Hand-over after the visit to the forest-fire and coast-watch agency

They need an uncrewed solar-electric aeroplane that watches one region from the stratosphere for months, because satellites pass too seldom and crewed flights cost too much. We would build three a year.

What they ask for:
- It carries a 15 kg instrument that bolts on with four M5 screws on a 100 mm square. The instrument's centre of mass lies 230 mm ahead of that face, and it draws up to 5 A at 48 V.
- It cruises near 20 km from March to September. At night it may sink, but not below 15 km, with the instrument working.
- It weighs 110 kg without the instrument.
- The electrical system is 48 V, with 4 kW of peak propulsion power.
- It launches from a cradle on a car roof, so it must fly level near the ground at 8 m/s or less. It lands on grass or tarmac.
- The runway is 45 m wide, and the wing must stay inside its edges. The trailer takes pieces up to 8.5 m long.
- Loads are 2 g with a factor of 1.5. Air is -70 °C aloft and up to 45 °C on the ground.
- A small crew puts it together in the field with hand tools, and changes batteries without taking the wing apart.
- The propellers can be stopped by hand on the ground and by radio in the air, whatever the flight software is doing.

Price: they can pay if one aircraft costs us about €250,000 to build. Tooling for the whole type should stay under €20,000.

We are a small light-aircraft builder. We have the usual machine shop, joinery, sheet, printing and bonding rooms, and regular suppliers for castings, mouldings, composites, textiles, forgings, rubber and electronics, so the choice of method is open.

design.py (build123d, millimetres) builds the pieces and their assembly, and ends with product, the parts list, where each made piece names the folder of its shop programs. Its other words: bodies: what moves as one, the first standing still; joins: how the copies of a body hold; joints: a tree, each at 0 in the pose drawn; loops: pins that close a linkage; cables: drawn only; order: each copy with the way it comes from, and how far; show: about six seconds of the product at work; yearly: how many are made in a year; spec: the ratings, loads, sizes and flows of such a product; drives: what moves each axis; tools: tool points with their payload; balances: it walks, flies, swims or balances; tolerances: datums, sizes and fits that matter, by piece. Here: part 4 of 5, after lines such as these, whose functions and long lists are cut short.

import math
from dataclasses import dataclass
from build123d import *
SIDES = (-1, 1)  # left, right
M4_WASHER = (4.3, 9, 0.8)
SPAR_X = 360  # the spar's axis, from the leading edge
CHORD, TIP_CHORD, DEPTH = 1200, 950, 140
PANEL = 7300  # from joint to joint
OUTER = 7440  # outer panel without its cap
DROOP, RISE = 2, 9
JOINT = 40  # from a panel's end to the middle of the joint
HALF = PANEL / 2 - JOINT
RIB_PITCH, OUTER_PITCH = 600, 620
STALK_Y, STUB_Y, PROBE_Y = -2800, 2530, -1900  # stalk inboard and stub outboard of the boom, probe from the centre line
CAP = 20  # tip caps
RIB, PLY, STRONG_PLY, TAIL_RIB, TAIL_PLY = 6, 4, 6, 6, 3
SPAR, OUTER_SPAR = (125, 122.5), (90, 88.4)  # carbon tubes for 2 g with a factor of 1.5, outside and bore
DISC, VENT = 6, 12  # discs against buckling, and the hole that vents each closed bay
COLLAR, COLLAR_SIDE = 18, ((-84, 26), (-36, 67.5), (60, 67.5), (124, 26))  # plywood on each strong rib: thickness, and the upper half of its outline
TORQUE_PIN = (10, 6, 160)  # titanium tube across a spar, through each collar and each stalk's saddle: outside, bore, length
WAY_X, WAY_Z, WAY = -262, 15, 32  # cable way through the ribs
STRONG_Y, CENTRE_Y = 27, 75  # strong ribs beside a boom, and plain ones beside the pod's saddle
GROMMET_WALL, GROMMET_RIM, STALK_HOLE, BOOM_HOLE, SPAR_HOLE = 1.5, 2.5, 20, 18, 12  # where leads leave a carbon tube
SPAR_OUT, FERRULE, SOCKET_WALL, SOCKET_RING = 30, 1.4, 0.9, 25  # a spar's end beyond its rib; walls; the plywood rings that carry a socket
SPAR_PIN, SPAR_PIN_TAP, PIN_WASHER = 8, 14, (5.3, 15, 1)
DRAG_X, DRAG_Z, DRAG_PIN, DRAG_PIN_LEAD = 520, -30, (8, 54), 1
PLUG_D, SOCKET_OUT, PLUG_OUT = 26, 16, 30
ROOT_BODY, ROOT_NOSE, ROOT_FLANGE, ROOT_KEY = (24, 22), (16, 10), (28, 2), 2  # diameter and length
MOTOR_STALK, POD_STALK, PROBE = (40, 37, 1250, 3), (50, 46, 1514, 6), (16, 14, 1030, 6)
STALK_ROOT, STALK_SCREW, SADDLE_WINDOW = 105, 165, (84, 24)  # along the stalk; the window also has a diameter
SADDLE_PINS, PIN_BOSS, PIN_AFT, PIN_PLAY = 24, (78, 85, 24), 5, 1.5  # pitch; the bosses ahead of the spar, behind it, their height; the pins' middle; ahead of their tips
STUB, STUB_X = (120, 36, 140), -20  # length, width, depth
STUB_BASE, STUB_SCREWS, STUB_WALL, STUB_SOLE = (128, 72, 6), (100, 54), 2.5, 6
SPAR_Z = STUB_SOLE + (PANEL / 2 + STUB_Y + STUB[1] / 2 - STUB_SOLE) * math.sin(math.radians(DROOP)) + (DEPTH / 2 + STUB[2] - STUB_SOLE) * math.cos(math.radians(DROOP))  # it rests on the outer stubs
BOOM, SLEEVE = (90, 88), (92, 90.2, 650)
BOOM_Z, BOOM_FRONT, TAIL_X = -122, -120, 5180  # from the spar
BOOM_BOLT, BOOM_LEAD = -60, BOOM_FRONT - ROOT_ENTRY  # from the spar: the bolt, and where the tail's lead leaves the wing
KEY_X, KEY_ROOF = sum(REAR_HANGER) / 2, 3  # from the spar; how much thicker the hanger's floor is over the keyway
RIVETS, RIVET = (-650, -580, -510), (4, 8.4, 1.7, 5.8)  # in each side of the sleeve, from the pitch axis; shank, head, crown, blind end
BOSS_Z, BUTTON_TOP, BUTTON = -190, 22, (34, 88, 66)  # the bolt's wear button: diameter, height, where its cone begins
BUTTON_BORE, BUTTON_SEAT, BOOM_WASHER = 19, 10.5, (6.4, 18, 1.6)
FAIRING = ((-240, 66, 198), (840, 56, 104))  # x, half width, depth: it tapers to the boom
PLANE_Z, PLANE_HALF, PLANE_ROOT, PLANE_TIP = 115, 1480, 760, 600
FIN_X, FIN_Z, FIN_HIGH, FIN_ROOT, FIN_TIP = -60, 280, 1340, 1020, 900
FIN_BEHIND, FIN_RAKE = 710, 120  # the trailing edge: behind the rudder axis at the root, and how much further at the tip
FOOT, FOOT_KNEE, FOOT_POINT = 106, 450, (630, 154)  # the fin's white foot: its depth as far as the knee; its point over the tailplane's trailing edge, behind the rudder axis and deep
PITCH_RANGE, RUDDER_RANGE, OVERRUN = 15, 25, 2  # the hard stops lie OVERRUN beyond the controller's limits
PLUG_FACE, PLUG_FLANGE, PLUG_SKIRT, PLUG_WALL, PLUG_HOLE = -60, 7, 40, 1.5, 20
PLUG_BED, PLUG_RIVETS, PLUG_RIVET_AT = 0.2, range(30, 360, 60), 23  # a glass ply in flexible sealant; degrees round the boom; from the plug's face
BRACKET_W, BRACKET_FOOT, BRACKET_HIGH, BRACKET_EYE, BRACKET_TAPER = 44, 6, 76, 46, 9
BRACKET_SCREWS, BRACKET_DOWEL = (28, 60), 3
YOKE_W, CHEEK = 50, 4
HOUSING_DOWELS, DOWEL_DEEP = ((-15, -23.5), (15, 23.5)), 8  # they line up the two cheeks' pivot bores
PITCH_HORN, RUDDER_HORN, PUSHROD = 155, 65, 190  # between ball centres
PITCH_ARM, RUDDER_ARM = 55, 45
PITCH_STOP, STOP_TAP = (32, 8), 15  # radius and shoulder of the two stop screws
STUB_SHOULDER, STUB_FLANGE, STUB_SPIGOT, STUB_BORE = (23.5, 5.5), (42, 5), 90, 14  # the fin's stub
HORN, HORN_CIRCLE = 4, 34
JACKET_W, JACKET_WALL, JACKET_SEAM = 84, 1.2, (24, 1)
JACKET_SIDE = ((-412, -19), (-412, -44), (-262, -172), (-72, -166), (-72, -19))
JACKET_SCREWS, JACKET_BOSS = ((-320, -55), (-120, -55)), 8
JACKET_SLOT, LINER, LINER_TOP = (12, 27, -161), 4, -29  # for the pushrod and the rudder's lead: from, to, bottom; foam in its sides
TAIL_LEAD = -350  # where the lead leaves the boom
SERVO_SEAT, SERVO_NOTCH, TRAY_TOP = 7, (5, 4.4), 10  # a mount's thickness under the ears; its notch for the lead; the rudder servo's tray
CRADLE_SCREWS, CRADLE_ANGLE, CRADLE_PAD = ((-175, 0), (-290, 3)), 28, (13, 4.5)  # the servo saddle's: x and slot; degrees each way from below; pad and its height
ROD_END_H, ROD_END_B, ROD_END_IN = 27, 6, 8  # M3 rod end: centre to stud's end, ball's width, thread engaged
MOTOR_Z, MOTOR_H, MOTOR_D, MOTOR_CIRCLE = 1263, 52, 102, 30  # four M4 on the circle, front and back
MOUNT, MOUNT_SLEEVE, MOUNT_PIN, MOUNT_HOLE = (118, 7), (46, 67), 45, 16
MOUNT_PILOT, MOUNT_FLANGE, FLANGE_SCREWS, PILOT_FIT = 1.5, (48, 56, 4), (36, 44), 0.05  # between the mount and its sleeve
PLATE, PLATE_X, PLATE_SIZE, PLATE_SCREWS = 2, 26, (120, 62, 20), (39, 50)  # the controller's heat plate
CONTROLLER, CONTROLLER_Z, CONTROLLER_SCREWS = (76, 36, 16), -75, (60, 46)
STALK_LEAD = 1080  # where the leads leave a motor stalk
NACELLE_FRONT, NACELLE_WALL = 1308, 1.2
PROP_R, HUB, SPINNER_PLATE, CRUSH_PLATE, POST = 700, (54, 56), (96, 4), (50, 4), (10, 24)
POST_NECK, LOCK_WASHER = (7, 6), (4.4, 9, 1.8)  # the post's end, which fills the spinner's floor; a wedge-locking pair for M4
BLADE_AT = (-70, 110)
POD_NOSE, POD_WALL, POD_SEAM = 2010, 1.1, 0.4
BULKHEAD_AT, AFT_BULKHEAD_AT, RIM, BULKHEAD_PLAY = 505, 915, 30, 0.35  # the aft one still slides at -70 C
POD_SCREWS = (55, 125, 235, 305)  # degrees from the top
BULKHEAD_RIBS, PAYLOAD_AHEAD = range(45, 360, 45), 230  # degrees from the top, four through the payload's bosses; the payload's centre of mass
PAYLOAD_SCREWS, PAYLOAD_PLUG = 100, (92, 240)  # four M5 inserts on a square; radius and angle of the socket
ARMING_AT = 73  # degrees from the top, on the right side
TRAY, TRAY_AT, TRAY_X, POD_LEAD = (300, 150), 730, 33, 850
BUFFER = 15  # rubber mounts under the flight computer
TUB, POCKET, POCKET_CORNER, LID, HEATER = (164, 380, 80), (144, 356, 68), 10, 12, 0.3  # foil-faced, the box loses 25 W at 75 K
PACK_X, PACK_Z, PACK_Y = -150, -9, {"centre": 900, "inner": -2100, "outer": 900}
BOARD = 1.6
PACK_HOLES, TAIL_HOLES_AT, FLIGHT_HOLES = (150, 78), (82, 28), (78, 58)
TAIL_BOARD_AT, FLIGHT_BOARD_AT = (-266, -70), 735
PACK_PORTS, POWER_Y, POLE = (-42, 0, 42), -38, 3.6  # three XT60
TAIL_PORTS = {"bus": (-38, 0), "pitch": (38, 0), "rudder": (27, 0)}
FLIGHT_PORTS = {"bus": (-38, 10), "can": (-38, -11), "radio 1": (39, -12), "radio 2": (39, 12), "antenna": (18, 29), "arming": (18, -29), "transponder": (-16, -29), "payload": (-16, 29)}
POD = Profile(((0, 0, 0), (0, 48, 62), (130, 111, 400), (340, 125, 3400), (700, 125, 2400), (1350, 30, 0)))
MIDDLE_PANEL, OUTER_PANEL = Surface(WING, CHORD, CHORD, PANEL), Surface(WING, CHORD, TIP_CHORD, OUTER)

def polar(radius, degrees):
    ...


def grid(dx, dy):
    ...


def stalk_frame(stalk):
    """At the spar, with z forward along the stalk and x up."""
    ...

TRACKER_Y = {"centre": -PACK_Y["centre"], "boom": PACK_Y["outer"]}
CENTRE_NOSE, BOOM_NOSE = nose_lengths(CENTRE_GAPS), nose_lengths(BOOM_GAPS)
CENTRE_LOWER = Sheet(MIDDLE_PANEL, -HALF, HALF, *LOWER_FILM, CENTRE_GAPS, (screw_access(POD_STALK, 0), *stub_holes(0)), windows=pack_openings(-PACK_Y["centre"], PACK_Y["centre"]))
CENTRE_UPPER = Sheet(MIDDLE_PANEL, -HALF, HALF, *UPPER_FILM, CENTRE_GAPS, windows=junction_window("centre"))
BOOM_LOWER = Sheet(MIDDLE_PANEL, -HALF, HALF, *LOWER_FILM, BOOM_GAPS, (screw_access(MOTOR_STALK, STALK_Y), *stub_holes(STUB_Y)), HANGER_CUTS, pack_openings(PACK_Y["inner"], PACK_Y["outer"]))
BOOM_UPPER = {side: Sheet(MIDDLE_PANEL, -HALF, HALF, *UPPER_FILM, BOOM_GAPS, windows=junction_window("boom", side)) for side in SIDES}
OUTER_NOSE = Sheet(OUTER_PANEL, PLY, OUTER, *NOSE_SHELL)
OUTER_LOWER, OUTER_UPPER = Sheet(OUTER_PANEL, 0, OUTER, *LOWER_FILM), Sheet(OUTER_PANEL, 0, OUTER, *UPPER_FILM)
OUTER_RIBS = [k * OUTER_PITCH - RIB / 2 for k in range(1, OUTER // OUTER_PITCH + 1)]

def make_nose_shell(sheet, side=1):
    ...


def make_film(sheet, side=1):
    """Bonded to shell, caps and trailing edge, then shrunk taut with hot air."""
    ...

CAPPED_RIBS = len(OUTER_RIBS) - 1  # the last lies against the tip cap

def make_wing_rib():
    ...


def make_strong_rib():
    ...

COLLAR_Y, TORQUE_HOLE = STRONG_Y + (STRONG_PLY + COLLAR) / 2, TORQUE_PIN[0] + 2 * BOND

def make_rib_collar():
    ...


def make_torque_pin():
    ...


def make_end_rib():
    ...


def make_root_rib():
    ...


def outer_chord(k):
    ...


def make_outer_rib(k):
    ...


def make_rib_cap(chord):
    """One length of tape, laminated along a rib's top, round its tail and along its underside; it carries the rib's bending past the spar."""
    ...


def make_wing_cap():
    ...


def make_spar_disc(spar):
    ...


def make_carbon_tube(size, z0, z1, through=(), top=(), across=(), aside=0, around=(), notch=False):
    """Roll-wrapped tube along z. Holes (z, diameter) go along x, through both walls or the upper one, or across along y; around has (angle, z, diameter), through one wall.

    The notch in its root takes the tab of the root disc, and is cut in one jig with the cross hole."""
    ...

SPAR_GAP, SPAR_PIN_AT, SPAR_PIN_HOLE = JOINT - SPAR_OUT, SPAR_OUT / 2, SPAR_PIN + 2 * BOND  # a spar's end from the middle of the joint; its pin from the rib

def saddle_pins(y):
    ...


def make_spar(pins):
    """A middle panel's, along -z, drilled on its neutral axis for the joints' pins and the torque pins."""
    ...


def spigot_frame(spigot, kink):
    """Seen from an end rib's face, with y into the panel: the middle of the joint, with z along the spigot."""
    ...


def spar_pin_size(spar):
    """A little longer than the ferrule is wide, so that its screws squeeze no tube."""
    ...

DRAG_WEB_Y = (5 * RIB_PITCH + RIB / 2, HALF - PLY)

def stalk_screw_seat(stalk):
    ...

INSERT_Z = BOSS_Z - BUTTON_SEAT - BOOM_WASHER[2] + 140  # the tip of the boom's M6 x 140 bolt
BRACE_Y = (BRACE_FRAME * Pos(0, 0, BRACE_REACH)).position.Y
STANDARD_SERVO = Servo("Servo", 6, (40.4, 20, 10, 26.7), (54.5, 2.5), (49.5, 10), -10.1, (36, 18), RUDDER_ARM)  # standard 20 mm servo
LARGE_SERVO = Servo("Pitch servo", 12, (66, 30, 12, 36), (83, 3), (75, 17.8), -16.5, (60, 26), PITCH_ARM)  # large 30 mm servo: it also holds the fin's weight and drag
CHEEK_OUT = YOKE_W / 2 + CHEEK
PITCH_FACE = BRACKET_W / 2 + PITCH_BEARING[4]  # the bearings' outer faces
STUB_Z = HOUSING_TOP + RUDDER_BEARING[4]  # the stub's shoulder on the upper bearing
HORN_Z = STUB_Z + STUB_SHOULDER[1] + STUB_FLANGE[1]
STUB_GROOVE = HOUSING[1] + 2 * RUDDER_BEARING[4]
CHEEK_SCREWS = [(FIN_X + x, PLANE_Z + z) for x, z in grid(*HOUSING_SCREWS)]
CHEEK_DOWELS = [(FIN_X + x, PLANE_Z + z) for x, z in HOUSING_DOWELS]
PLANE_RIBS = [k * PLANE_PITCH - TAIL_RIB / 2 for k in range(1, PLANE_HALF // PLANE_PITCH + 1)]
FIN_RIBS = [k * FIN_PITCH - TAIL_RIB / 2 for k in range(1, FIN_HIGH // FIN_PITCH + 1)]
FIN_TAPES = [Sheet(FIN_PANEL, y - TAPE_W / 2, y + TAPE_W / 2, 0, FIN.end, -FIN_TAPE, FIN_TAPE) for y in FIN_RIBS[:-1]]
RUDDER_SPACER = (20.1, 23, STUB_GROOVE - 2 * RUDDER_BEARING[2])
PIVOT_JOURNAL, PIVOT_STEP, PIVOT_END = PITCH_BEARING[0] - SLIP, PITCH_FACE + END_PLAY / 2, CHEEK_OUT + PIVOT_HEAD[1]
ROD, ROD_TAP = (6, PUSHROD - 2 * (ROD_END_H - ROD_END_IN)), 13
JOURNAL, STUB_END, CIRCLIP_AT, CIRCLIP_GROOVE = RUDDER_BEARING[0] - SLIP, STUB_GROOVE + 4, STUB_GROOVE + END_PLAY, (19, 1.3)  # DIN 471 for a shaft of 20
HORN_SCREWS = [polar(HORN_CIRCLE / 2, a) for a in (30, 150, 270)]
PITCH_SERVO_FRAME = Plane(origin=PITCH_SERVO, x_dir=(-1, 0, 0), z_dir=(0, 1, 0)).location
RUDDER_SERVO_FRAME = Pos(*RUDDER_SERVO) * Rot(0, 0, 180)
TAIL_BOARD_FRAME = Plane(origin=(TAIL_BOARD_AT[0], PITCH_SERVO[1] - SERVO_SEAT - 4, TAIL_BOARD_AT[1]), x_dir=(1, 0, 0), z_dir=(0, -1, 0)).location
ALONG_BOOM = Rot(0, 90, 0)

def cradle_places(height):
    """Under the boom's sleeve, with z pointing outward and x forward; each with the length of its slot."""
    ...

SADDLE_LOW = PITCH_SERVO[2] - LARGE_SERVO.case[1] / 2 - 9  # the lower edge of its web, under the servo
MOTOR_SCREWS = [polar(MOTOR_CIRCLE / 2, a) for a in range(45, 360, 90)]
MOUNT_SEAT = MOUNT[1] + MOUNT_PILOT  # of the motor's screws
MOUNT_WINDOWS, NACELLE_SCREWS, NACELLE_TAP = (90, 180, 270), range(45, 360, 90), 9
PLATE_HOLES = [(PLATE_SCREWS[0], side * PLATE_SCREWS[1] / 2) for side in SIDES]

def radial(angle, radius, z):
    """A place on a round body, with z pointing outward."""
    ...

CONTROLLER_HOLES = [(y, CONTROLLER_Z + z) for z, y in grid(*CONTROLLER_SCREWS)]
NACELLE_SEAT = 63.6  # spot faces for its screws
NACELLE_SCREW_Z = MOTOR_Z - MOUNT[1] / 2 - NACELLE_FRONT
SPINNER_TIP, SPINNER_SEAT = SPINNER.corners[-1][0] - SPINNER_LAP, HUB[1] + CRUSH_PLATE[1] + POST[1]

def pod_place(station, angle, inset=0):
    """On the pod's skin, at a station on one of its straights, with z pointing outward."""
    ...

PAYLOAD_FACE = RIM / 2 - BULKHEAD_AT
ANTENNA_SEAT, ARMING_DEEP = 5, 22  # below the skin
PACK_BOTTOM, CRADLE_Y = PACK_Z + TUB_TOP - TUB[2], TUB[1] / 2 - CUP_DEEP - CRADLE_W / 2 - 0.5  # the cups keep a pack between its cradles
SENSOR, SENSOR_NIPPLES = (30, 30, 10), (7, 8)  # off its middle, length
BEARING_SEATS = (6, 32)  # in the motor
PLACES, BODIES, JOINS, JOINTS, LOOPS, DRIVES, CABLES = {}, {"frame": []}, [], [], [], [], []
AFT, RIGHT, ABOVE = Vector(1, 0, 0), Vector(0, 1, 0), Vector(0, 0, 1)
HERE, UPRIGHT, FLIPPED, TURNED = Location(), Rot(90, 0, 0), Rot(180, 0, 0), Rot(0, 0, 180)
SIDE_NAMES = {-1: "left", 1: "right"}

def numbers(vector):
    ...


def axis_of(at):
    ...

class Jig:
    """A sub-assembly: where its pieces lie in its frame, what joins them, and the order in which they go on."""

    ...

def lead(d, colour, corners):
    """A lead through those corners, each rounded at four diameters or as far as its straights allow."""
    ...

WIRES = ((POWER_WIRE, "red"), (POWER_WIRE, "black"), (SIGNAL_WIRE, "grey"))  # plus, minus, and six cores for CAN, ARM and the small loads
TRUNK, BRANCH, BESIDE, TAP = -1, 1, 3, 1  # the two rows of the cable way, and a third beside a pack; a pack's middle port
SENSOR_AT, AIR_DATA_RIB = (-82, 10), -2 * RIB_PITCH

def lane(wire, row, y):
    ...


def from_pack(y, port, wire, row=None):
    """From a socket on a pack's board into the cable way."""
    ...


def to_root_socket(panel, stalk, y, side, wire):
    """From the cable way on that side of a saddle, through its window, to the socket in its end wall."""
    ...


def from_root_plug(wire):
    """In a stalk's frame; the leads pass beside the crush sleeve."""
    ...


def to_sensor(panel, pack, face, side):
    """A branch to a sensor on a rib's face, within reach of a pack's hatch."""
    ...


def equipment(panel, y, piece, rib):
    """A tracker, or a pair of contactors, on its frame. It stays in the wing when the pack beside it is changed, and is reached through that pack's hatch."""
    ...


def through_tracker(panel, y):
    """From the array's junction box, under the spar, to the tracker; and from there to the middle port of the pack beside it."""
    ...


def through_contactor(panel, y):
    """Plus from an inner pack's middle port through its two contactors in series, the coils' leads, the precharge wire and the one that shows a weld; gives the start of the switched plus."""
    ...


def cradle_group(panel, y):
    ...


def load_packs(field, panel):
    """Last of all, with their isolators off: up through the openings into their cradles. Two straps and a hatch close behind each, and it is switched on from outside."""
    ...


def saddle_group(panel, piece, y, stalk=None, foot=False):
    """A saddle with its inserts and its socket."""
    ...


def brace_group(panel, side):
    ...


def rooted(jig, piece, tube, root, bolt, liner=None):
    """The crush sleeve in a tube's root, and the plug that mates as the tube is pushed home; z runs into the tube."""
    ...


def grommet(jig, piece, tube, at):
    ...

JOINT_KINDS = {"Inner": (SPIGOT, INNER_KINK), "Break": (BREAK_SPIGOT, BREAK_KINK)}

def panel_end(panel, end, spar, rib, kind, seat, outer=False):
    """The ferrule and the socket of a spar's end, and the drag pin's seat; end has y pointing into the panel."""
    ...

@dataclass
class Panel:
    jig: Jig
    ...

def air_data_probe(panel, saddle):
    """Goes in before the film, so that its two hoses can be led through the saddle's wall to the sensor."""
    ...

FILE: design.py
def middle_panel(frame, side):
    """The centre panel (side 0) or a boom panel."""
    name, hand = (f"{SIDE_NAMES[side]} boom panel", SIDE_NAMES[side].title() + " boom") if side else ("centre panel", "Centre")
    panel = Jig(name, frame)
    spar = panel.put("Spar" if side else "Centre spar", Rot(90 * (side or 1), 0, 0))
    bays = [s * (k + 0.5) * RIB_PITCH for k in range(6) for s in SIDES]
    for y in bays[:-2]:
        panel.put("Spar disc", Pos(0, y + DISC / 2, 0) * UPRIGHT, RIGHT * y, HALF - abs(y) + 60, glue=spar)
    packs = [side * PACK_Y["inner"], side * PACK_Y["outer"]] if side else [-PACK_Y["centre"], PACK_Y["centre"]]
    groups = {y + s * CRADLE_Y: cradle_group(panel, y + s * CRADLE_Y) for y in packs for s in SIDES}
    if side:
        groups |= {side * STALK_Y: saddle_group(panel, "Stalk saddle", side * STALK_Y, MOTOR_STALK), side * STUB_Y: saddle_group(panel, "Stub saddle", side * STUB_Y, foot=True)}
        groups |= {s * BRACE_Y: brace_group(panel, s) for s in SIDES}
    else:
        groups |= {0: saddle_group(panel, "Pod saddle", 0, POD_STALK, True), PROBE_Y: saddle_group(panel, "Probe saddle", PROBE_Y)}
    middle, ribs, faces = (STRONG_Y, "Strong rib") if side else (CENTRE_Y, "Wing rib"), {}, []
    kinds = {s * y: piece for s in SIDES for y, piece in (middle, *((k * RIB_PITCH, "Wing rib") for k in range(1, 6)), (HALF - PLY / 2, "End rib"))}
    for y in sorted([*groups, *kinds], key=abs):
        way, travel = RIGHT * (y or 1), HALF - abs(y) + 650
        if y in groups:
            panel.take(groups[y][0], way, travel)
            if y == side * STALK_Y:
                panel.push("Torque pin", [Pos(PIN_AFT, at, 0) * ALONG_BOOM for at in saddle_pins(y)], TORQUE_PIN[2] + 20, glue=groups[y][1])
            else:
                JOINS.append([groups[y][1], spar, "glue"])
        else:
            s, webs = math.copysign(1, y), []
            if kinds[y] == "End rib" and s != side:
                webs.append(panel.put("Drag web", Pos(DRAG_X, s * sum(DRAG_WEB_Y) / 2, DRAG_Z) * Rot(0, 90, 0), way, travel, glue=ribs[s * 5 * RIB_PITCH]))
            ribs[y] = panel.put(kinds[y], Pos(0, y, 0) * UPRIGHT, way, travel, glue=[spar, *webs])
            faces.append(panel.put("Rib cap", Pos(0, y, 0) * UPRIGHT, way, travel, glue=ribs[y]) if kinds[y] == "Wing rib" else ribs[y])
            if kinds[y] == "Strong rib":
                collar = panel.put("Rib collar", Pos(0, s * COLLAR_Y + COLLAR / 2, 0) * UPRIGHT, way, travel, glue=[spar, ribs[y]])
                panel.push("Torque pin", [Pos(0, s * COLLAR_Y, 0) * Rot(0, -90, 0)], TORQUE_PIN[2] + 20, glue=collar)
    end_ribs = {s: ribs[s * (HALF - PLY / 2)] for s in SIDES}
    ends = {s: Pos(0, s * HALF, 0) * Rot(0, 0, 90 + 90 * s) for s in SIDES}
    for s in SIDES:
        panel_end(panel, ends[s], spar, end_ribs[s], "Break" if s == side else "Inner", "slot" if s == -side else "pin")
    plugs = {s: panel.push("Bus socket", [Pos(WAY_X, s * HALF, WAY_Z) * Rot(-s * 90, 0, 0)], 30, glue=end_ribs[s])[0] for s in ((side,) if side else SIDES)}
    if side:
        JOINS.extend([groups[s * BRACE_Y][2], ribs[s * STRONG_Y], "glue"] for s in SIDES)
        panel.lay("Twist sensor", to_sensor(panel, packs[1], side * (RIB_PITCH + RIB / 2), side), RIGHT * side * 10, ABOVE * -100, glue=ribs[side * RIB_PITCH])
    else:
        panel.lay("Air data sensor", to_sensor(panel, packs[0], AIR_DATA_RIB + RIB / 2, 1), RIGHT * 10, ABOVE * -100, glue=ribs[AIR_DATA_RIB])
    array = TRACKER_Y["boom"] * side if side else TRACKER_Y["centre"]
    through_tracker(panel, array)
    for piece, y in (("Solar tracker", array), ("Contactor", packs[0]))[:1 + abs(side)]:
        equipment(panel, y, piece, ribs[y + RIB_PITCH // 2])
    sills = [panel.lay("Hatch sill", Pos(0, y, 0), ABOVE * 6.5, AFT * -340, glue=[ribs[y + s * RIB_PITCH // 2] for s in SIDES]) for y in packs]
    shells = {sheet: panel.put(f"{hand} nose shell {letter}", HERE, -AFT, 400, glue=[rib for y, rib in ribs.items() if sheet.y0 < y * (side or 1) < sheet.y1])
              for letter, sheet in zip("ABC", BOOM_NOSE if side else CENTRE_NOSE)}
    probe = [] if side else [air_data_probe(panel, groups[PROBE_Y][1])]
    edge = panel.put("Trailing edge", HERE, AFT, 30, glue=list(end_ribs.values()))
    lower = panel.put(f"{hand} lower film", HERE, -ABOVE, 150, glue=[*faces, *shells.values(), *sills, edge])
    upper = panel.put(f"{hand} upper film", HERE, ABOVE, 150, glue=[*faces, *shells.values(), edge])
    panel.step([panel.place("Rib tape", Pos(0, s * k * RIB_PITCH, 0), glue=lower) for k in range(1, 6) for s in SIDES], -ABOVE, 60)
    modules = []
    for y in sorted(bays):
        modules.append(panel.put("Junction module" if y == array else "Solar module", Pos(0, y, 0), ABOVE, 150, glue=upper, solder=modules[-1:]))
    for kind, stalk, y in (("Stalk", MOTOR_STALK, side * STALK_Y),) if side else (("Pod", POD_STALK, 0), ("Probe", PROBE, PROBE_Y)):
        beside = [shell for sheet, shell in shells.items() if y * (side or 1) in (sheet.y0, sheet.y1)]
        way, travel, tube = (axis_of(stalk_frame(PROBE)), PROBE[2], probe) if stalk == PROBE else (-AFT, 120, [])
        panel.put(f"{kind} nose block", Pos(0, y, 0), way, travel, glue=beside + tube)
    foot = Pos(STUB_X, side * STUB_Y, -DEPTH / 2)
    panel.put("Stub", foot, -ABOVE, 30)
    for piece, deep in (("Stub washer", STUB_BASE[2]), ("Stub screw", STUB_BASE[2] + 1)):
        panel.push(piece, [foot * Pos(u, v, -deep) * FLIPPED for u, v in grid(*STUB_SCREWS)], 160)
    if side:
        hanger = Jig(f"{name} hanger", frame)
        front = hanger.put("Front hanger")
        hanger.push("Insert M6", [Pos(BOOM_BOLT, 0, INSERT_Z)], 60, press=front)
        hanger.push("Root socket", [Pos(BOOM_FRONT, 0, BOOM_Z) * ALONG_BOOM], 140, glue=front)
        panel.take(hanger, -ABOVE, 80)
        JOINS.extend([front, ribs[s * STRONG_Y], "glue"] for s in SIDES)
        panel.put("Rear hanger", HERE, -ABOVE, 60, glue=[ribs[s * STRONG_Y] for s in SIDES])
        panel.put("Socket fairing", Pos(0, 0, -DEPTH / 2), -ABOVE, FAIRING[0][2], glue=lower)
    inboard, outboard = 1 - side, 1 + side
    for wire in range(3):
        if side:
            lead(*WIRES[wire], panel.via(*from_pack(packs[0], outboard, wire), *from_pack(packs[1], inboard, wire)[::-1]))
        else:
            lead(*WIRES[wire], panel.via(*from_pack(packs[0], 2, wire), *from_pack(packs[1], 0, wire)[::-1]))
            for s in SIDES:
                lead(*WIRES[wire], panel.via(*from_pack(s * PACK_Y["centre"], 1 + s, wire), lane(wire, TRUNK, s * (HALF - 14))))
    if side:
        lead(*WIRES[2], panel.via(*from_pack(packs[1], outboard, 2), lane(2, TRUNK, side * (HALF - 14))))
    return Panel(panel, end_ribs, ends, plugs, packs, lower)


LIGHT_LEAD, OUTER_LETTERS = OUTER - 120, "ABCDEFGHIJKL"


def outer_panel(frame, side):
    panel, hand = Jig(f"{SIDE_NAMES[side]} outer panel", frame), SIDE_NAMES[side].title() + " outer"
    along, out, end = Rot(-side * 90, 0, 0), RIGHT * side, Rot(0, 0, 90 - 90 * side)
    spar = panel.put("Outer spar", along * TURNED)
    for k in range(len(OUTER_RIBS)):
        panel.put("Outer spar disc", along * Pos(0, 0, (k + 0.5) * OUTER_PITCH), out, OUTER - k * OUTER_PITCH, glue=spar)
    root, ribs, caps = panel.put("Root rib", Pos(0, side * PLY / 2, 0) * UPRIGHT, -out, SPAR_OUT + 20, glue=spar), [], []
    for k, (letter, y) in enumerate(zip(OUTER_LETTERS, OUTER_RIBS)):
        ribs.append(panel.put(f"Outer rib {letter}", Pos(0, side * y, 0) * UPRIGHT, out, OUTER - y + 50, glue=spar))
        if k < CAPPED_RIBS:
            caps.append(panel.put(f"Outer rib cap {letter}", Pos(0, side * y, 0) * UPRIGHT, out, OUTER - y + 50, glue=ribs[-1]))
    panel_end(panel, end, spar, root, "Break", "slot", True)
    grommet(panel, "Spar", spar, along * TURNED * Pos(0, 0, LIGHT_LEAD))
    shell = panel.put(f"{hand} nose shell", HERE, -AFT, 400, glue=ribs)
    edge = panel.put(f"{hand} trailing edge", HERE, AFT, 220, glue=[root, ribs[-1]])
    lower, _ = (panel.put(f"{hand} {film} film", HERE, way, 150, glue=[root, *caps, ribs[-1], shell, edge]) for film, way in (("lower", -ABOVE), ("upper", ABOVE)))
    panel.put(f"{SIDE_NAMES[side].title()} seam tape", HERE, -ABOVE, 60, glue=lower)
    panel.put("Wing cap", Pos(0, side * (OUTER + CAP / 2), 0) * UPRIGHT, out, 40, glue=[ribs[-1], spar])
    plug = panel.put("Spar plug", along * Pos(0, 0, OUTER + CAP), out, 30, glue=spar)
    panel.put("Position light", along * Pos(0, 0, OUTER + CAP + 2), out, 30, glue=plug)
    return Panel(panel, {-side: root}, {-side: end})


def pin_spar(field, panel, side, piece, spar):
    """In from the front with one washer and screw on it; the other two go on from behind."""
    end = Jig("spar pin", panel.jig.frame * Pos(0, side * SPAR_PIN_AT, 0) * Pos(panel.ends[side].position))
    end.steps, pin, long = field.steps, Jig(f"{panel.jig.name} pin {side}", end.frame), spar_pin_size(spar)[1]
    front, rear = (Rot(0, s * 90, 0) * Pos(0, 0, long / 2) for s in SIDES)
    pin.put(piece, Rot(0, 90, 0))
    pin.push("Pin washer", [front], 10)
    pin.push("Pin screw", [front * Pos(0, 0, PIN_WASHER[2])], 20)
    lift = numbers(Vector(*end.way(ABOVE)) * DEPTH)
    end.steps += [{"group": pin.name, "steps": pin.steps}, {"put": ["@" + pin.name], "path": [[-round(long + 10), 0, 0], lift]}]
    end.step([end.place("Pin washer", rear)], path=[[10, 0, 0], lift])
    end.push("Pin screw", [rear * Pos(0, 0, PIN_WASHER[2])], CHORD - SPAR_X)


def panel_joint(field, inner, outer, side, kind):
    """The spigot and its first pin, drag pin and plug; then the next panel, its pin and the taped band."""
    spigot, kink = JOINT_KINDS[kind]
    joint = Jig("joint", inner.jig.frame * Pos(0, side * PANEL / 2, 0) * Rot(-side * kink, 0, 0))
    joint.steps, out, inward = field.steps, RIGHT * side, joint.frame.inverse() * inner.jig.frame
    joint.put(f"{kind} spigot", inward * inner.ends[side] * spigot_frame(spigot, kink), out, spigot[2] + 20)
    pin_spar(field, inner, side, "Spar pin", SPAR)
    pin = (Rot(-kink, 0, 0) * Pos(0, JOINT, DRAG_Z)).position.Z
    joint.put("Drag pin", Pos(DRAG_X, 0, pin) * UPRIGHT, out, spigot[2] + 60)
    joint.push("Bus plug", [inward * Pos(WAY_X, side * HALF, WAY_Z) * Rot(-side * 90, 0, 0)], spigot[2] + 40, press=inner.plugs[side])  # it latches
    joint.take(outer.jig, out, spigot[2] + 60)
    pin_spar(field, outer, -side, *(("Spar pin", SPAR) if outer.packs else ("Outer spar pin", OUTER_SPAR)))
    for half, way in (("lower", -ABOVE), ("upper", ABOVE)):
        joint.put(f"{kind} {half} band", HERE, way - AFT * 0.01, 160, glue=[inner.end_ribs[side], outer.end_ribs[-side]])  # taped


def heater_frame(servo):
    return Pos(servo.mid, 0, -servo.case[3]) * FLIPPED


def fit_servo(jig, name, servo, frame, carrier):
    """Case, output with its arm, four screws, and a heater on the case's bottom."""
    case, output = jig.place(f"{servo.name} case", frame, carrier), jig.place(f"{servo.name} output", frame * TURNED, f"{name} arm")
    jig.step([case, output], axis_of(frame), 60)
    jig.push("Servo screw", [frame * Pos(x, y, servo.ears[1]) for x, y in servo.screws], 40, carrier)
    jig.push(f"{servo.name} heater", [frame * heater_frame(servo)], 50, carrier, glue=case)
    jig.hinge(f"{name} servo", carrier, f"{name} arm", frame.position, axis_of(frame))
    return [case, output]


def pushrod(jig, name, servo, frame, horn, driven, way, horn_screw):
    """From a servo's arm to a horn; way is the direction from which the rod comes on."""
    arm = (frame * Pos(0, -servo.arm, servo.arm_top + ROD_END_B / 2)).position
    axis, along = axis_of(frame), (Vector(horn) - arm).normalized()
    rod = Jig(f"{name} pushrod", jig.frame, f"{name} rod")
    middle = Plane(origin=(arm + Vector(horn)) / 2, x_dir=axis.cross(along), z_dir=along).location
    rod.put("Pushrod", middle)
    for end, body in ((middle * FLIPPED, f"{name} arm"), (middle, driven)):
        rod.push("Rod nut", [end * Pos(0, 0, ROD[1] / 2)], 10)
        rod.step([rod.place("Rod end body", end * Pos(0, 0, PUSHROD / 2)), rod.place("Rod end ball", end * Pos(0, 0, PUSHROD / 2), body)], axis_of(end), 20)
    jig.take(rod, way, 150)
    for centre, body, facing in ((arm, f"{name} arm", axis), (Vector(horn), driven, axis * horn_screw)):
        jig.push("Ball screw", [Plane(origin=centre + facing * ROD_END_B / 2, z_dir=facing).location], 60, body)
    jig.hinge(f"{name} rod", f"{name} arm", f"{name} rod", arm, axis)
    LOOPS.append({"between": [f"{name} rod", driven], "at": numbers(jig.point(*horn)), "axis": jig.way(axis)})


def bearing(jig, piece, at, seat, inner, outer):
    rings = [jig.place(f"{piece} outer ring", at, outer, press=seat), jig.place(f"{piece} inner ring", at, inner)]
    jig.step(rings, axis_of(at), 20)


def fin_group(tail, hand):
    fin = Jig(f"{hand} fin", tail.frame * Pos(FIN_X, 0, 0), f"{hand} fin")
    stand, raked = Pos(0, 0, FIN_Z) * UPRIGHT, Vector(FIN_RAKE + (FIN_ROOT - FIN_TIP) / 2, 0, FIN_HIGH)
    stub = fin.put("Fin stub", Pos(0, 0, STUB_Z))
    fin.put("Rudder horn", Pos(0, 0, HORN_Z), ABOVE, STUB_SPIGOT)
    fin.push("Horn screw", [Pos(x, y, HORN_Z + HORN) for x, y in HORN_SCREWS], STUB_SPIGOT)
    spar = fin.put("Fin spar", HERE, ABOVE, STUB_SPIGOT, glue=stub)
    foot = Jig(f"{hand} fin foot", fin.frame, fin.body)
    skirt = foot.put("Fin foot", stand)
    sole = foot.put("Foot rib", stand * Pos(0, TAIL_RIB / 2 - FOOT, 0) * UPRIGHT, -ABOVE, 60, glue=[skirt, spar])
    fin.take(foot, ABOVE, FIN_HIGH + 2 * FOOT)
    root = fin.put("Fin root rib", stand * Pos(0, TAIL_PLY / 2, 0) * UPRIGHT, ABOVE, FIN_HIGH + 20, glue=[spar, skirt])
    ribs = [fin.put(f"Fin rib {letter}", stand * Pos(0, y, 0) * UPRIGHT, ABOVE, FIN_HIGH - y + 20, glue=spar) for letter, y in zip("ABCD", FIN_RIBS)]
    shell = fin.put("Fin nose shell", stand, -AFT, 400, glue=ribs)
    edge = fin.put("Fin trailing edge", stand, AFT, 30, glue=[root, ribs[-1]])
    film = fin.put("Fin film", stand, raked, raked.length + 20, glue=[root, *ribs, shell, edge])
    tapes = [fin.put(f"Fin tape {letter}", stand, raked, FIN_HIGH, glue=film) for letter, _ in zip("ABC", FIN_TAPES)]
    fin.put("Fin nose film", stand, -AFT, 400, glue=[film, *tapes])
    for side in SIDES:
        fin.put(f"{SIDE_NAMES[side].title()} fin edge tape", stand, RIGHT * side, 30, glue=[film, *tapes])
    fin.put("Fin cap", stand * Pos(0, FIN_HIGH + CAP / 2, 0) * UPRIGHT, ABOVE, 30, glue=ribs[-1])
    return fin, stub

def boom_and_tail(field, panel, side):
    hand, frame = SIDE_NAMES[side], panel.jig.frame * Pos(TAIL_X, 0, BOOM_Z)
    tail_body, fin_body = f"{hand} tail", f"{hand} fin"
    boom, tail = Jig(f"{hand} boom", frame), Jig(f"{hand} tail", frame, tail_body)
    lying = ALONG_BOOM  # z aft, x down
    tube = boom.put("Boom", lying)
    liner = boom.put("Boom liner", lying * Pos(0, 0, BOOM_BOLT - TAIL_X), -AFT, 110, glue=tube)
    rooted(boom, "Boom", tube, lying * Pos(0, 0, BOOM_FRONT - TAIL_X), BOOM_BOLT - BOOM_FRONT, liner)
    boom.put("Boom key", Pos(KEY_X - TAIL_X, 0, 0), ABOVE, 20, glue=tube)
    sleeve = boom.put("Boom sleeve", lying, AFT, SLEEVE[2] + 10, glue=tube)
    boom.push("Sleeve rivet", [Pos(x, s * SLEEVE[0] / 2, 0) * Rot(-s * 90, 0, 0) for x in RIVETS for s in SIDES], 20, stake=tube)
    grommet(boom, "Boom", sleeve, lying * Pos(0, 0, TAIL_LEAD))
    plug = boom.put("Boom plug", Pos(PLUG_FACE, 0, 0) * lying, AFT, 50, glue=tube)
    boom.push("Plug rivet", [lying * radial(angle, SLEEVE[0] / 2, PLUG_FACE - PLUG_RIVET_AT) for angle in PLUG_RIVETS], 20, stake=plug)
    boom.push("Rivet nut", [place for place, _ in cradle_places(0)], 20, stake=tube)
    boom.push("Bracket dowel", [Pos(PLUG_FACE - 6, 0, s * BRACKET_SCREWS[1] / 2) * lying for s in SIDES], 20, press=plug)
    pivot, outward = Jig(f"{hand} pivot", frame), {s: Rot(-s * 90, 0, 0) for s in SIDES}
    bracket = pivot.put("Pivot bracket", UPRIGHT)
    for s in SIDES:
        bearing(pivot, "Pitch bearing", outward[s] * Pos(0, 0, PITCH_FACE), bracket, tail_body, "frame")

    # the yoke with the rudder's bearings
    housing = tail.put("Rudder housing", Pos(FIN_X, 0, PLANE_Z))
    bearing(tail, "Rudder bearing", Pos(FIN_X, 0, PLANE_Z) * FLIPPED * Pos(0, 0, STUB_GROOVE / 2), housing, fin_body, tail_body)
    tail.put("Rudder spacer", Pos(FIN_X, 0, PLANE_Z - RUDDER_SPACER[2] / 2), ABOVE, 70, fin_body)
    bearing(tail, "Rudder bearing", Pos(FIN_X, 0, STUB_Z), housing, fin_body, tail_body)
    tail.push("Cheek dowel", [Pos(x, s * (YOKE_W / 2 - DOWEL_DEEP), z) * outward[s] for s in SIDES for x, z in CHEEK_DOWELS], 20, press=housing)
    cheeks = {-1: tail.put("Cheek", Pos(0, -YOKE_W / 2, 0) * UPRIGHT, -RIGHT, 20), 1: tail.put("Horn cheek", Pos(0, CHEEK_OUT, 0) * UPRIGHT, RIGHT, 20)}
    tail.push("Cheek screw", [Pos(x, s * CHEEK_OUT, z) * Rot(-s * 90, 0, 0) for s in SIDES for x, z in CHEEK_SCREWS], 20)

    # the pitch pivot, which is fitted and tried before the spar is bonded through the cheeks
    tail.take(pivot, -ABOVE, 160)
    tail.push("Pivot bush", [outward[-1]], 20)
    tail.push("Pivot pin", [outward[1]], 80)
    tail.push("Pivot screw", [outward[-1] * Pos(0, 0, PIVOT_END)], 30)
    tail.push("Pitch stop", [Pos(-PITCH_STOP[0], 0, 0) * outward[s] * Pos(0, 0, BRACKET_W / 2) for s in SIDES], 40, "frame")

    # the tailplane
    level = Pos(0, 0, PLANE_Z)
    spar = tail.put("Tailplane spar", level * UPRIGHT, RIGHT, PLANE_HALF + 50, glue=list(cheeks.values()))
    roots, halves = [], {}
    for s in SIDES:
        half = level * Rot(90 - 90 * s, 0, 0)
        roots.append(tail.put("Tailplane root rib", half * Pos(0, CHEEK_OUT + TAIL_PLY / 2, 0) * UPRIGHT, RIGHT * s, PLANE_HALF, glue=[spar, cheeks[s]]))
        ribs = [roots[-1], *[tail.put(f"Tailplane rib {letter}", half * Pos(0, y, 0) * UPRIGHT, RIGHT * s, PLANE_HALF - y + 20, glue=spar) for letter, y in zip("ABCDE", PLANE_RIBS)]]
        halves[s] = (half, ribs, tail.put("Tailplane nose shell", half, -AFT, 250, glue=ribs), tail.put("Tailplane trailing edge", half, AFT, 150))
    tray = tail.put("Servo tray", RUDDER_SERVO_FRAME, ABOVE, 60, glue=roots)

    def cover(film, way):
        return [tail.put(f"{SIDE_NAMES[s].title()} tailplane {film} film", level, way, 240, glue=[*ribs, shell, edge]) for s, (_, ribs, shell, edge) in halves.items()]

    cover("upper", ABOVE)
    rudder = fit_servo(tail, f"{hand} rudder", STANDARD_SERVO, RUDDER_SERVO_FRAME, tail_body)
    tail.put("Servo cosy", RUDDER_SERVO_FRAME * Pos(STANDARD_SERVO.mid, 0, -TRAY_TOP), -ABOVE, 60, glue=tray)
    tail.put("Tailplane tape", level, -ABOVE, 60, glue=cover("lower", -ABOVE))
    for s, (half, ribs, _, edge) in halves.items():
        tail.put("Tailplane cap", half * Pos(0, PLANE_HALF + CAP / 2, 0) * UPRIGHT, RIGHT * s, 30, glue=[ribs[-1], edge])
    fin, stub = fin_group(tail, hand)
    tail.take(fin, ABOVE, 100)
    tail.lay("Circlip", Pos(FIN_X, 0, STUB_Z - CIRCLIP_AT) * FLIPPED, ABOVE * -25, AFT * -250, body=fin_body, snap=stub)
    pushrod(tail, f"{hand} rudder", STANDARD_SERVO, RUDDER_SERVO_FRAME, (FIN_X, RUDDER_HORN, HORN_Z + HORN + ROD_END_B / 2), fin_body, RIGHT, 1)

    # tail on boom
    boom.take(tail, AFT, 350)
    boom.push("Bracket screw", [Pos(PLUG_FACE + BRACKET_FOOT, y, z) * lying for y, z in grid(*BRACKET_SCREWS)], 90)
    boom.put("Servo saddle", HERE, -ABOVE, 80)
    for piece, height in (("Saddle washer", CRADLE_PAD[1]), ("Saddle screw", CRADLE_PAD[1] + M4_WASHER[2])):
        boom.push(piece, [place for place, _ in cradle_places(height)], 60)
    pitch = fit_servo(boom, f"{hand} pitch", LARGE_SERVO, PITCH_SERVO_FRAME, "frame")
    boom.push("Tail board", [TAIL_BOARD_FRAME], 40)
    boom.push("Board screw", [TAIL_BOARD_FRAME * Pos(x, y, BOARD) for x, y in grid(*TAIL_HOLES_AT)], 40)
    pushrod(boom, f"{hand} pitch", LARGE_SERVO, PITCH_SERVO_FRAME, (0, YOKE_W / 2 - ROD_END_B / 2, -PITCH_HORN), tail_body, -ABOVE, -1)
    jacket = Jig(f"{hand} servo jacket", frame)
    shell = jacket.put("Servo jacket")
    for s in SIDES:
        jacket.put("Jacket liner", Pos(0, s * (JACKET_W / 2 - JACKET_WALL - LINER / 2), 0) * UPRIGHT, ABOVE, -JACKET_SIDE[2][1], glue=shell)
    boom.take(jacket, -ABOVE, -JACKET_SIDE[2][1])
    boom.push("Jacket screw", [Pos(x, s * JACKET_W / 2, z) * Rot(-s * 90, 0, 0) for x, z in JACKET_SCREWS for s in SIDES], 30)
    field.take(boom, boom.way(AFT), 1000)
    below = field.frame.inverse() * panel.jig.frame * Pos(BOOM_BOLT, 0, BOSS_Z) * FLIPPED
    field.push("Wear button", [below], BUTTON[1])
    field.push("Boom washer", [below * Pos(0, 0, BUTTON_SEAT)], BUTTON[1])
    field.push("Boom bolt", [below * Pos(0, 0, BUTTON_SEAT + BOOM_WASHER[2])], 140 + BUTTON[1])

    boom.hinge(f"{hand} tail pitch", "frame", tail_body, (0, 0, 0), RIGHT, PITCH_RANGE)
    boom.hinge(f"{hand} rudder", tail_body, fin_body, (FIN_X, 0, PLANE_Z), ABOVE, RUDDER_RANGE)
    for joint, by, stall in ((f"{hand} tail pitch", pitch, LARGE_SERVO.stall * PITCH_HORN / PITCH_ARM), (f"{hand} rudder", rudder, STANDARD_SERVO.stall * RUDDER_HORN / RUDDER_ARM)):
        DRIVES.append({"joint": joint, "by": by, "rated": round(stall / 3, 1), "peak": round(stall, 1), "speed": 60, "brake": False})

    (x, z), face, plug_end = SENSOR_AT, side * (RIB_PITCH + RIB / 2 + SENSOR[2] / 2), BOOM_FRONT + ROOT_BODY[1]
    port = {name: (TAIL_BOARD_FRAME * Pos(*at, BOARD + 2)).position for name, at in TAIL_PORTS.items()}
    out = {name: at - RIGHT * 17 for name, at in port.items()}
    lead(*WIRES[2], panel.jig.via((x - SENSOR[0] / 2, face, z), (BOOM_LEAD, face, z), (BOOM_LEAD, 0, z - 15), (BOOM_LEAD, 0, BOOM_Z + ROOT_BODY[0] / 2)))
    lead(*WIRES[2], boom.via((plug_end - TAIL_X, 8, 0), (TAIL_LEAD, 0, 0), (TAIL_LEAD, 0, out["bus"].Z + 4), out["bus"] - AFT * 20, out["bus"], port["bus"]))
    for d, colour, drop in ((3, "orange", 0), (1.5, "white", 3)):  # each servo's lead, and its heater's beside it
        ends = [(at * (heater_frame(servo) * Pos(servo.heater[0] / 2, 0, HEATER / 2) if drop else Pos(*servo.lead))).position for at, servo in ((PITCH_SERVO_FRAME, LARGE_SERVO), (RUDDER_SERVO_FRAME, STANDARD_SERVO))]
        down, slot = ABOVE * -drop, (JACKET_SLOT[0] + 2.5, SADDLE_LOW - 6 - drop)
        lead(d, colour, boom.via(port["pitch"] + down, (port["pitch"].X, ends[0].Y, port["pitch"].Z - drop), (port["pitch"].X, ends[0].Y, ends[0].Z), ends[0]))
        lead(d, colour, boom.via(port["rudder"] + AFT * drop, out["rudder"] + AFT * drop, (out["rudder"].X + drop, out["rudder"].Y, slot[1]), (-150, 4, slot[1]), (-115, *slot), (JACKET_SIDE[-1][0] + 15, *slot), (20 + drop, 0, -40 - drop))
             + tail.via((45 + drop, 0, 30), (55 + drop, 0, ends[1].Z + drop / 4), ends[1]))


def stalk_screw(field, frame, stalk, piece):
    field.push(piece, [frame * Pos(-stalk_screw_seat(stalk), 0, STALK_SCREW) * Rot(0, -90, 0)], 110)


def propeller_drive(field, panel, side):
    hand, y = SIDE_NAMES[side], side * STALK_Y
    frame, rotor = panel.jig.frame * Pos(0, y, 0) * stalk_frame(MOTOR_STALK), f"{hand} propeller"
    drive, head = Jig(f"{hand} drive", frame), Jig(f"{hand} motor head", frame * Pos(0, 0, MOTOR_Z))
    spin = Rot(0, 0, BLADE_AT[side > 0] - 90)
    head.put("Motor mount")
    stator, bell = head.place("Motor stator", HERE), head.place("Motor bell", spin, rotor)
    inside = [head.place("Motor windings", HERE), *[head.place("Motor bearing", Pos(0, 0, z)) for z in BEARING_SEATS]]
    head.step([stator, bell, *inside], ABOVE, 30)
    head.push("Motor screw", [Pos(x, v, -MOUNT_SEAT) * FLIPPED for x, v in MOTOR_SCREWS], 90)
    cooler = Jig(f"{hand} heat plate", head.frame)
    plate = cooler.put("Heat plate")
    cooler.push("Clinch nut", [Pos(PLATE_X, v, z) * Rot(0, -90, 0) for v, z in CONTROLLER_HOLES], 10, press=plate)
    head.take(cooler, AFT, 60)
    head.push("Plate screw", [Pos(x, v, -MOUNT[1] - PLATE) * FLIPPED for x, v in PLATE_HOLES], 140)
    seat = Plane(origin=(PLATE_X + PLATE, 0, CONTROLLER_Z), x_dir=(0, 0, 1), z_dir=(1, 0, 0)).location
    head.push("Speed controller", [seat], 50)
    head.push("Controller screw", [seat * Pos(u, v, 2) for u, v in grid(*CONTROLLER_SCREWS)], 50)
    stalk = drive.put("Motor stalk")
    rooted(drive, "Stalk", stalk, Pos(0, 0, STALK_ROOT), STALK_SCREW - STALK_ROOT)
    grommet(drive, "Stalk", stalk, Pos(0, 0, STALK_LEAD))
    sleeve = drive.put("Mount sleeve", Pos(0, 0, MOTOR_Z), ABOVE, 70, glue=stalk)
    drive.push("Mount pin", [Pos(0, 0, MOTOR_Z) * radial(90, 0, -MOUNT_PIN)], 100, press=sleeve)
    drive.take(head, ABOVE, 150)
    drive.push("Flange screw", [Pos(x, v, MOTOR_Z - MOUNT[1] - MOUNT_FLANGE[2]) * FLIPPED for x, v in grid(*FLANGE_SCREWS)], 140)
    drive.put("Nacelle", Pos(0, 0, NACELLE_FRONT), -ABOVE, NACELLE_FRONT)
    drive.push("Nacelle screw", [radial(a, NACELLE_SEAT, NACELLE_FRONT + NACELLE_SCREW_Z) for a in NACELLE_SCREWS], 20)
    hub = Pos(0, 0, MOTOR_Z + MOTOR_H + SPINNER_PLATE[1]) * spin
    blades = Jig(f"{hand} blades", frame * hub, rotor)
    wood = blades.put("Propeller")
    blades.push("Hub sleeve", [Pos(u, v) for u, v in MOTOR_SCREWS], HUB[1] + 10, glue=wood)
    drive.push("Spinner plate", [hub], 30, rotor)
    drive.take(blades, ABOVE, 30)
    drive.push("Crush plate", [hub * Pos(0, 0, HUB[1])], 30, rotor)
    drive.push("Lock washer", [hub * Pos(u, v, HUB[1] + CRUSH_PLATE[1] - LOCK_WASHER[2]) for u, v in MOTOR_SCREWS], 40, rotor)
    drive.push("Propeller screw", [hub * Pos(u, v, HUB[1] + CRUSH_PLATE[1]) for u, v in MOTOR_SCREWS], 110, rotor)
    drive.push("Spinner", [hub], 100, rotor)
    drive.push("Lock washer", [hub * Pos(0, 0, SPINNER_SEAT + POST_NECK[1])], 30, rotor)
    drive.push("Spinner screw", [hub * Pos(0, 0, SPINNER_SEAT + POST_NECK[1] + LOCK_WASHER[2])], 40, rotor)
    field.take(drive, drive.way(ABOVE), 320)
    stalk_screw(field, frame, MOTOR_STALK, "Stalk screw")
    drive.hinge(rotor, "frame", rotor, (0, 0, MOTOR_Z), -ABOVE)  # it runs on the launch car and in flight; it is parked level to land
    DRIVES.append({"joint": rotor, "by": [stator, bell], "rated": 6, "peak": 10, "speed": 2000 * 6, "brake": False})
    x, rear, pack = PLATE_X + PLATE + 8, MOTOR_Z + CONTROLLER_Z - CONTROLLER[0] / 2, side * PACK_Y["inner"]
    for wire in range(3):
        v, z = 5 * (wire - 1), MOTOR_Z + CONTROLLER_Z + 9 * (wire - 1)
        lead(*WIRES[wire], panel.jig.via(*(from_pack(pack, TAP, wire) if wire else through_contactor(panel.jig, pack))) + to_root_socket(panel.jig, MOTOR_STALK, y, side, wire))
        lead(*WIRES[wire], drive.via(from_root_plug(wire), (-4, v, STALK_LEAD), (x, v, STALK_LEAD), (x, v, rear)))
        lead(3.5, "blue", drive.via((x, CONTROLLER[1] / 2, z), (x, 41, z), (8 * (wire - 1), 41, z + 4), (8 * (wire - 1), 41, MOTOR_Z)))
    lead(3, "grey", drive.via((x, -CONTROLLER[1] / 2, MOTOR_Z + CONTROLLER_Z), (x, -41, MOTOR_Z + CONTROLLER_Z), (0, -41, MOTOR_Z + CONTROLLER_Z + 4), (0, -41, MOTOR_Z)))


RADIO, RADIO_AT, TRANSPONDER, TRANSPONDER_AT, TRAY_SADDLES = (60, 44, 16), (615, 34), (50, 36, 12), (830, 50), (600, 815)


def payload_pod(field, panel):
    frame = panel.jig.frame * stalk_frame(POD_STALK)
    pod, nose = Jig("pod", frame), Pos(0, 0, POD_NOSE)

    def on_tray(station, y=0, high=0):
        return Plane(origin=(TRAY_X + TAIL_PLY + high, y, POD_NOSE - station), x_dir=(0, 0, 1), z_dir=(1, 0, 0)).location

    stalk = pod.put("Pod stalk")
    rooted(pod, "Pod", stalk, Pos(0, 0, STALK_ROOT), STALK_SCREW - STALK_ROOT)
    pod.put("Aft bulkhead", nose, ABOVE, 520)
    saddles = [pod.put("Tray saddle", nose * Pos(0, 0, -s), ABOVE, s - 470, glue=stalk) for s in reversed(TRAY_SADDLES)]
    main = pod.put("Main bulkhead", nose, ABOVE, 100, glue=stalk)
    grommet(pod, "Pod", stalk, nose * Pos(0, 0, -POD_LEAD))
    pod.push("Insert M5", [nose * Pos(x, y, PAYLOAD_FACE) for x, y in grid(PAYLOAD_SCREWS, PAYLOAD_SCREWS)], 20, press=main)
    pod.push("Bus socket", [nose * Pos(*polar(*PAYLOAD_PLUG), PAYLOAD_FACE)], 30, glue=main)
    pod.push("Satellite antenna", [nose * pod_place(BULKHEAD_AT, 0, ANTENNA_SEAT)], 20, glue=main)
    arming = pod.push("Arming socket", [nose * pod_place(BULKHEAD_AT, ARMING_AT, 2)], 30, glue=main)
    avionics = Jig("avionics", frame)
    tray = avionics.put("Avionics tray", on_tray(TRAY_AT, 0, -TAIL_PLY), glue=saddles)
    board = on_tray(FLIGHT_BOARD_AT, 0, BUFFER)
    for x, y in grid(*FLIGHT_HOLES):
        avionics.push("Buffer", [board * Pos(x, y, -BUFFER)], 20)
        avionics.push("Tray screw", [board * Pos(x, y, -BUFFER - TAIL_PLY) * FLIPPED], 20)
    avionics.push("Flight board", [board], 20)
    avionics.push("Buffer screw", [board * Pos(x, y, BOARD) for x, y in grid(*FLIGHT_HOLES)], 20)
    radios = [on_tray(RADIO_AT[0], s * RADIO_AT[1]) for s in (1, -1)]
    avionics.push("Radio", radios, 40, glue=tray)  # these three are on foam tape
    avionics.push("Transponder", [on_tray(*TRANSPONDER_AT)], 40, glue=tray)
    pod.take(avionics, AFT, 120)
    belly = Jig("lower shell", frame)
    shell = belly.put("Lower pod shell", nose)
    belly.put("Keel", nose * Plane(origin=(0, 0, 0), x_dir=(0, 0, -1), z_dir=(0, 1, 0)).location, AFT, 150, glue=shell)
    belly.put("Skid", nose, -AFT, 20, glue=shell)
    belly.put("Seam rib", nose * Plane(origin=(0, 0, 0), x_dir=(0, 0, -1), z_dir=(1, 0, 0)).location, AFT, 20, glue=shell)
    pod.take(belly, -AFT, 150)
    pod.put("Upper pod shell", nose, AFT, 150)
    pod.push("Shell screw", [nose * pod_place(s, a) for s in (BULKHEAD_AT, AFT_BULKHEAD_AT) for a in POD_SCREWS], 20)
    pod.push("Arming plug", [nose * pod_place(BULKHEAD_AT, ARMING_AT, 2)], 30, press=arming)  # its sprung contacts hold it
    field.take(pod, pod.way(ABOVE), 320)
    stalk_screw(field, frame, POD_STALK, "Pod screw")

    def from_board(name, x, across=0):
        at = (board * Pos(FLIGHT_PORTS[name][0], FLIGHT_PORTS[name][1] + across, BOARD)).position
        return [at, (x, at.Y, at.Z)]

    for wire in range(3):
        v, z = 5 * (wire - 1), POD_NOSE - POD_LEAD
        end = from_board("can", 80) if wire == 2 else from_board("bus", 80, (POLE, -POLE)[wire])
        lead(*WIRES[wire], panel.jig.via(*from_pack(PACK_Y["centre"], TAP, wire)) + to_root_socket(panel.jig, POD_STALK, 0, 1, wire))
        lead(*WIRES[wire], pod.via(from_root_plug(wire), (0, v, z), (80, v, z), *end[::-1]))
    for name, unit, size in (("radio 1", radios[0], RADIO), ("radio 2", radios[1], RADIO), ("transponder", on_tray(*TRANSPONDER_AT), TRANSPONDER)):
        top = (unit * Pos(0, 0, size[2])).position
        lead(3, "grey", pod.via(*from_board(name, 70), (70, top.Y, top.Z), top))
    z, r, (px, py) = POD_NOSE - BULKHEAD_AT, POD.corners[3][1], polar(*PAYLOAD_PLUG)
    lead(3, "grey", pod.via(*from_board("antenna", 90), (90, 0, z - 40), (90, 0, z), (r - ANTENNA_SEAT, 0, z)))
    lead(3, "red", pod.via(*from_board("arming", 80), (70, 60, z - 60), (*polar(r - 50, ARMING_AT), z), (*polar(r - ARMING_DEEP, ARMING_AT), z)))
    lead(5, "grey", pod.via(*from_board("payload", 78), (70, py, z - 58), (px, py, z - 58), (px, py, POD_NOSE + PAYLOAD_FACE - 14)))
    return main, pod.point(0, 0, POD_NOSE + PAYLOAD_FACE + PAYLOAD_AHEAD)


FIELD = Jig("field", HERE)
CENTRE = middle_panel(Pos(SPAR_X, 0, SPAR_Z), 0)
FIELD.take(CENTRE.jig)
POWERED = [CENTRE]
for side in SIDES:
    hinge_line = CENTRE.jig.frame * Pos(0, side * PANEL / 2, 0) * Rot(-side * DROOP, 0, 0)
    boom_panel = middle_panel(hinge_line * Pos(0, side * PANEL / 2, 0), side)
    tip_panel = outer_panel(hinge_line * Pos(0, side * PANEL, 0) * Rot(side * (DROOP + RISE), 0, 0) * Pos(0, side * JOINT, 0), side)
    panel_joint(FIELD, CENTRE, boom_panel, side, "Inner")
    panel_joint(FIELD, boom_panel, tip_panel, side, "Break")
    boom_and_tail(FIELD, boom_panel, side)
    propeller_drive(FIELD, boom_panel, side)
    POWERED.append(boom_panel)
    plug_end, k = side * (HALF + SOCKET_OUT + PLUG_OUT), OUTER_PANEL.chord(LIGHT_LEAD) / CHORD
    for wire in range(3):
        lead(*WIRES[wire], CENTRE.jig.via(lane(wire, TRUNK, plug_end), lane(wire, TRUNK, plug_end + side * 15))
             + boom_panel.jig.via(lane(wire, TRUNK, -side * HALF), *from_pack(side * PACK_Y["inner"], 1 - side, wire)[::-1]))
    lead(3, "grey", boom_panel.jig.via((WAY_X, plug_end, WAY_Z), (WAY_X, plug_end + side * 12, WAY_Z))
         + tip_panel.jig.via((WAY_X, 0, WAY_Z), (WAY_X * k, side * LIGHT_LEAD, WAY_Z * k), (0, side * LIGHT_LEAD, 0), (0, side * (OUTER + CAP - 10), 0)))
PAYLOAD_ON, PAYLOAD_AT = payload_pod(FIELD, CENTRE)
for powered in POWERED:
    load_packs(FIELD, powered)


def copies(name, piece):
    return [place * piece for place in PLACES[name]]


if __name__ == "__main__":
    assembly = Compound(children=[
        *copies("Spar", make_spar([-COLLAR_Y, COLLAR_Y, *saddle_pins(STALK_Y)])),  # Spar
        *copies("Centre spar", make_spar(saddle_pins(0))),  # Centre spar
        *copies("Outer spar", make_carbon_tube(OUTER_SPAR, -SPAR_OUT, OUTER + CAP, [(-SPAR_PIN_AT, SPAR_PIN_HOLE)], [(LIGHT_LEAD, SPAR_HOLE)])),  # Outer spar
        *copies("Spar disc", make_spar_disc(SPAR)),  # Spar disc
        *copies("Outer spar disc", make_spar_disc(OUTER_SPAR)),  # Outer spar disc
        *copies("Wing rib", make_wing_rib()),  # Wing rib
        *copies("Strong rib", make_strong_rib()),  # Strong rib
        *copies("Rib collar", make_rib_collar()),  # Rib collar
        *copies("Torque pin", make_torque_pin()),  # Torque pin
        *copies("End rib", make_end_rib()),  # End rib
        *copies("Root rib", make_root_rib()),  # Root rib
        *copies("Outer rib A", make_outer_rib(0)),  # Outer rib A
        *copies("Outer rib B", make_outer_rib(1)),  # Outer rib B
        *copies("Outer rib C", make_outer_rib(2)),  # Outer rib C
        *copies("Outer rib D", make_outer_rib(3)),  # Outer rib D
        *copies("Outer rib E", make_outer_rib(4)),  # Outer rib E
        *copies("Outer rib F", make_outer_rib(5)),  # Outer rib F
        *copies("Outer rib G", make_outer_rib(6)),  # Outer rib G
        *copies("Outer rib H", make_outer_rib(7)),  # Outer rib H
        *copies("Outer rib I", make_outer_rib(8)),  # Outer rib I
        *copies("Outer rib J", make_outer_rib(9)),  # Outer rib J
        *copies("Outer rib K", make_outer_rib(10)),  # Outer rib K
        *copies("Outer rib L", make_outer_rib(11)),  # Outer rib L
        *copies("Rib cap", make_rib_cap(CHORD)),  # Rib cap
        *copies("Outer rib cap A", make_rib_cap(outer_chord(0))),  # Outer rib cap A
        *copies("Outer rib cap B", make_rib_cap(outer_chord(1))),  # Outer rib cap B
        *copies("Outer rib cap C", make_rib_cap(outer_chord(2))),  # Outer rib cap C
        *copies("Outer rib cap D", make_rib_cap(outer_chord(3))),  # Outer rib cap D
        *copies("Outer rib cap E", make_rib_cap(outer_chord(4))),  # Outer rib cap E
        *copies("Outer rib cap F", make_rib_cap(outer_chord(5))),  # Outer rib cap F
        *copies("Outer rib cap G", make_rib_cap(outer_chord(6))),  # Outer rib cap G
        *copies("Outer rib cap H", make_rib_cap(outer_chord(7))),  # Outer rib cap H
        *copies("Outer rib cap I", make_rib_cap(outer_chord(8))),  # Outer rib cap I
        *copies("Outer rib cap J", make_rib_cap(outer_chord(9))),  # Outer rib cap J
        *copies("Outer rib cap K", make_rib_cap(outer_chord(10))),  # Outer rib cap K
        *copies("Wing cap", make_wing_cap()),  # Wing cap
        *copies("Centre nose shell A", make_nose_shell(CENTRE_NOSE[0])),  # Centre nose shell A
        *copies("Centre nose shell B", make_nose_shell(CENTRE_NOSE[1])),  # Centre nose shell B
        *copies("Centre nose shell C", make_nose_shell(CENTRE_NOSE[2])),  # Centre nose shell C
        *copies("Centre lower film", make_film(CENTRE_LOWER)),  # Centre lower film

        *copies("Centre upper film", make_film(CENTRE_UPPER)),  # Centre upper film
        *copies("Left boom nose shell A", make_nose_shell(BOOM_NOSE[0], -1)),  # Left boom nose shell A
        *copies("Left boom nose shell B", make_nose_shell(BOOM_NOSE[1], -1)),  # Left boom nose shell B
        *copies("Left boom lower film", make_film(BOOM_LOWER, -1)),  # Left boom lower film
        *copies("Left boom upper film", make_film(BOOM_UPPER[-1], -1)),  # Left boom upper film
        *copies("Left outer nose shell", make_nose_shell(OUTER_NOSE, -1)),  # Left outer nose shell
        *copies("Left outer lower film", make_film(OUTER_LOWER, -1)),  # Left outer lower film
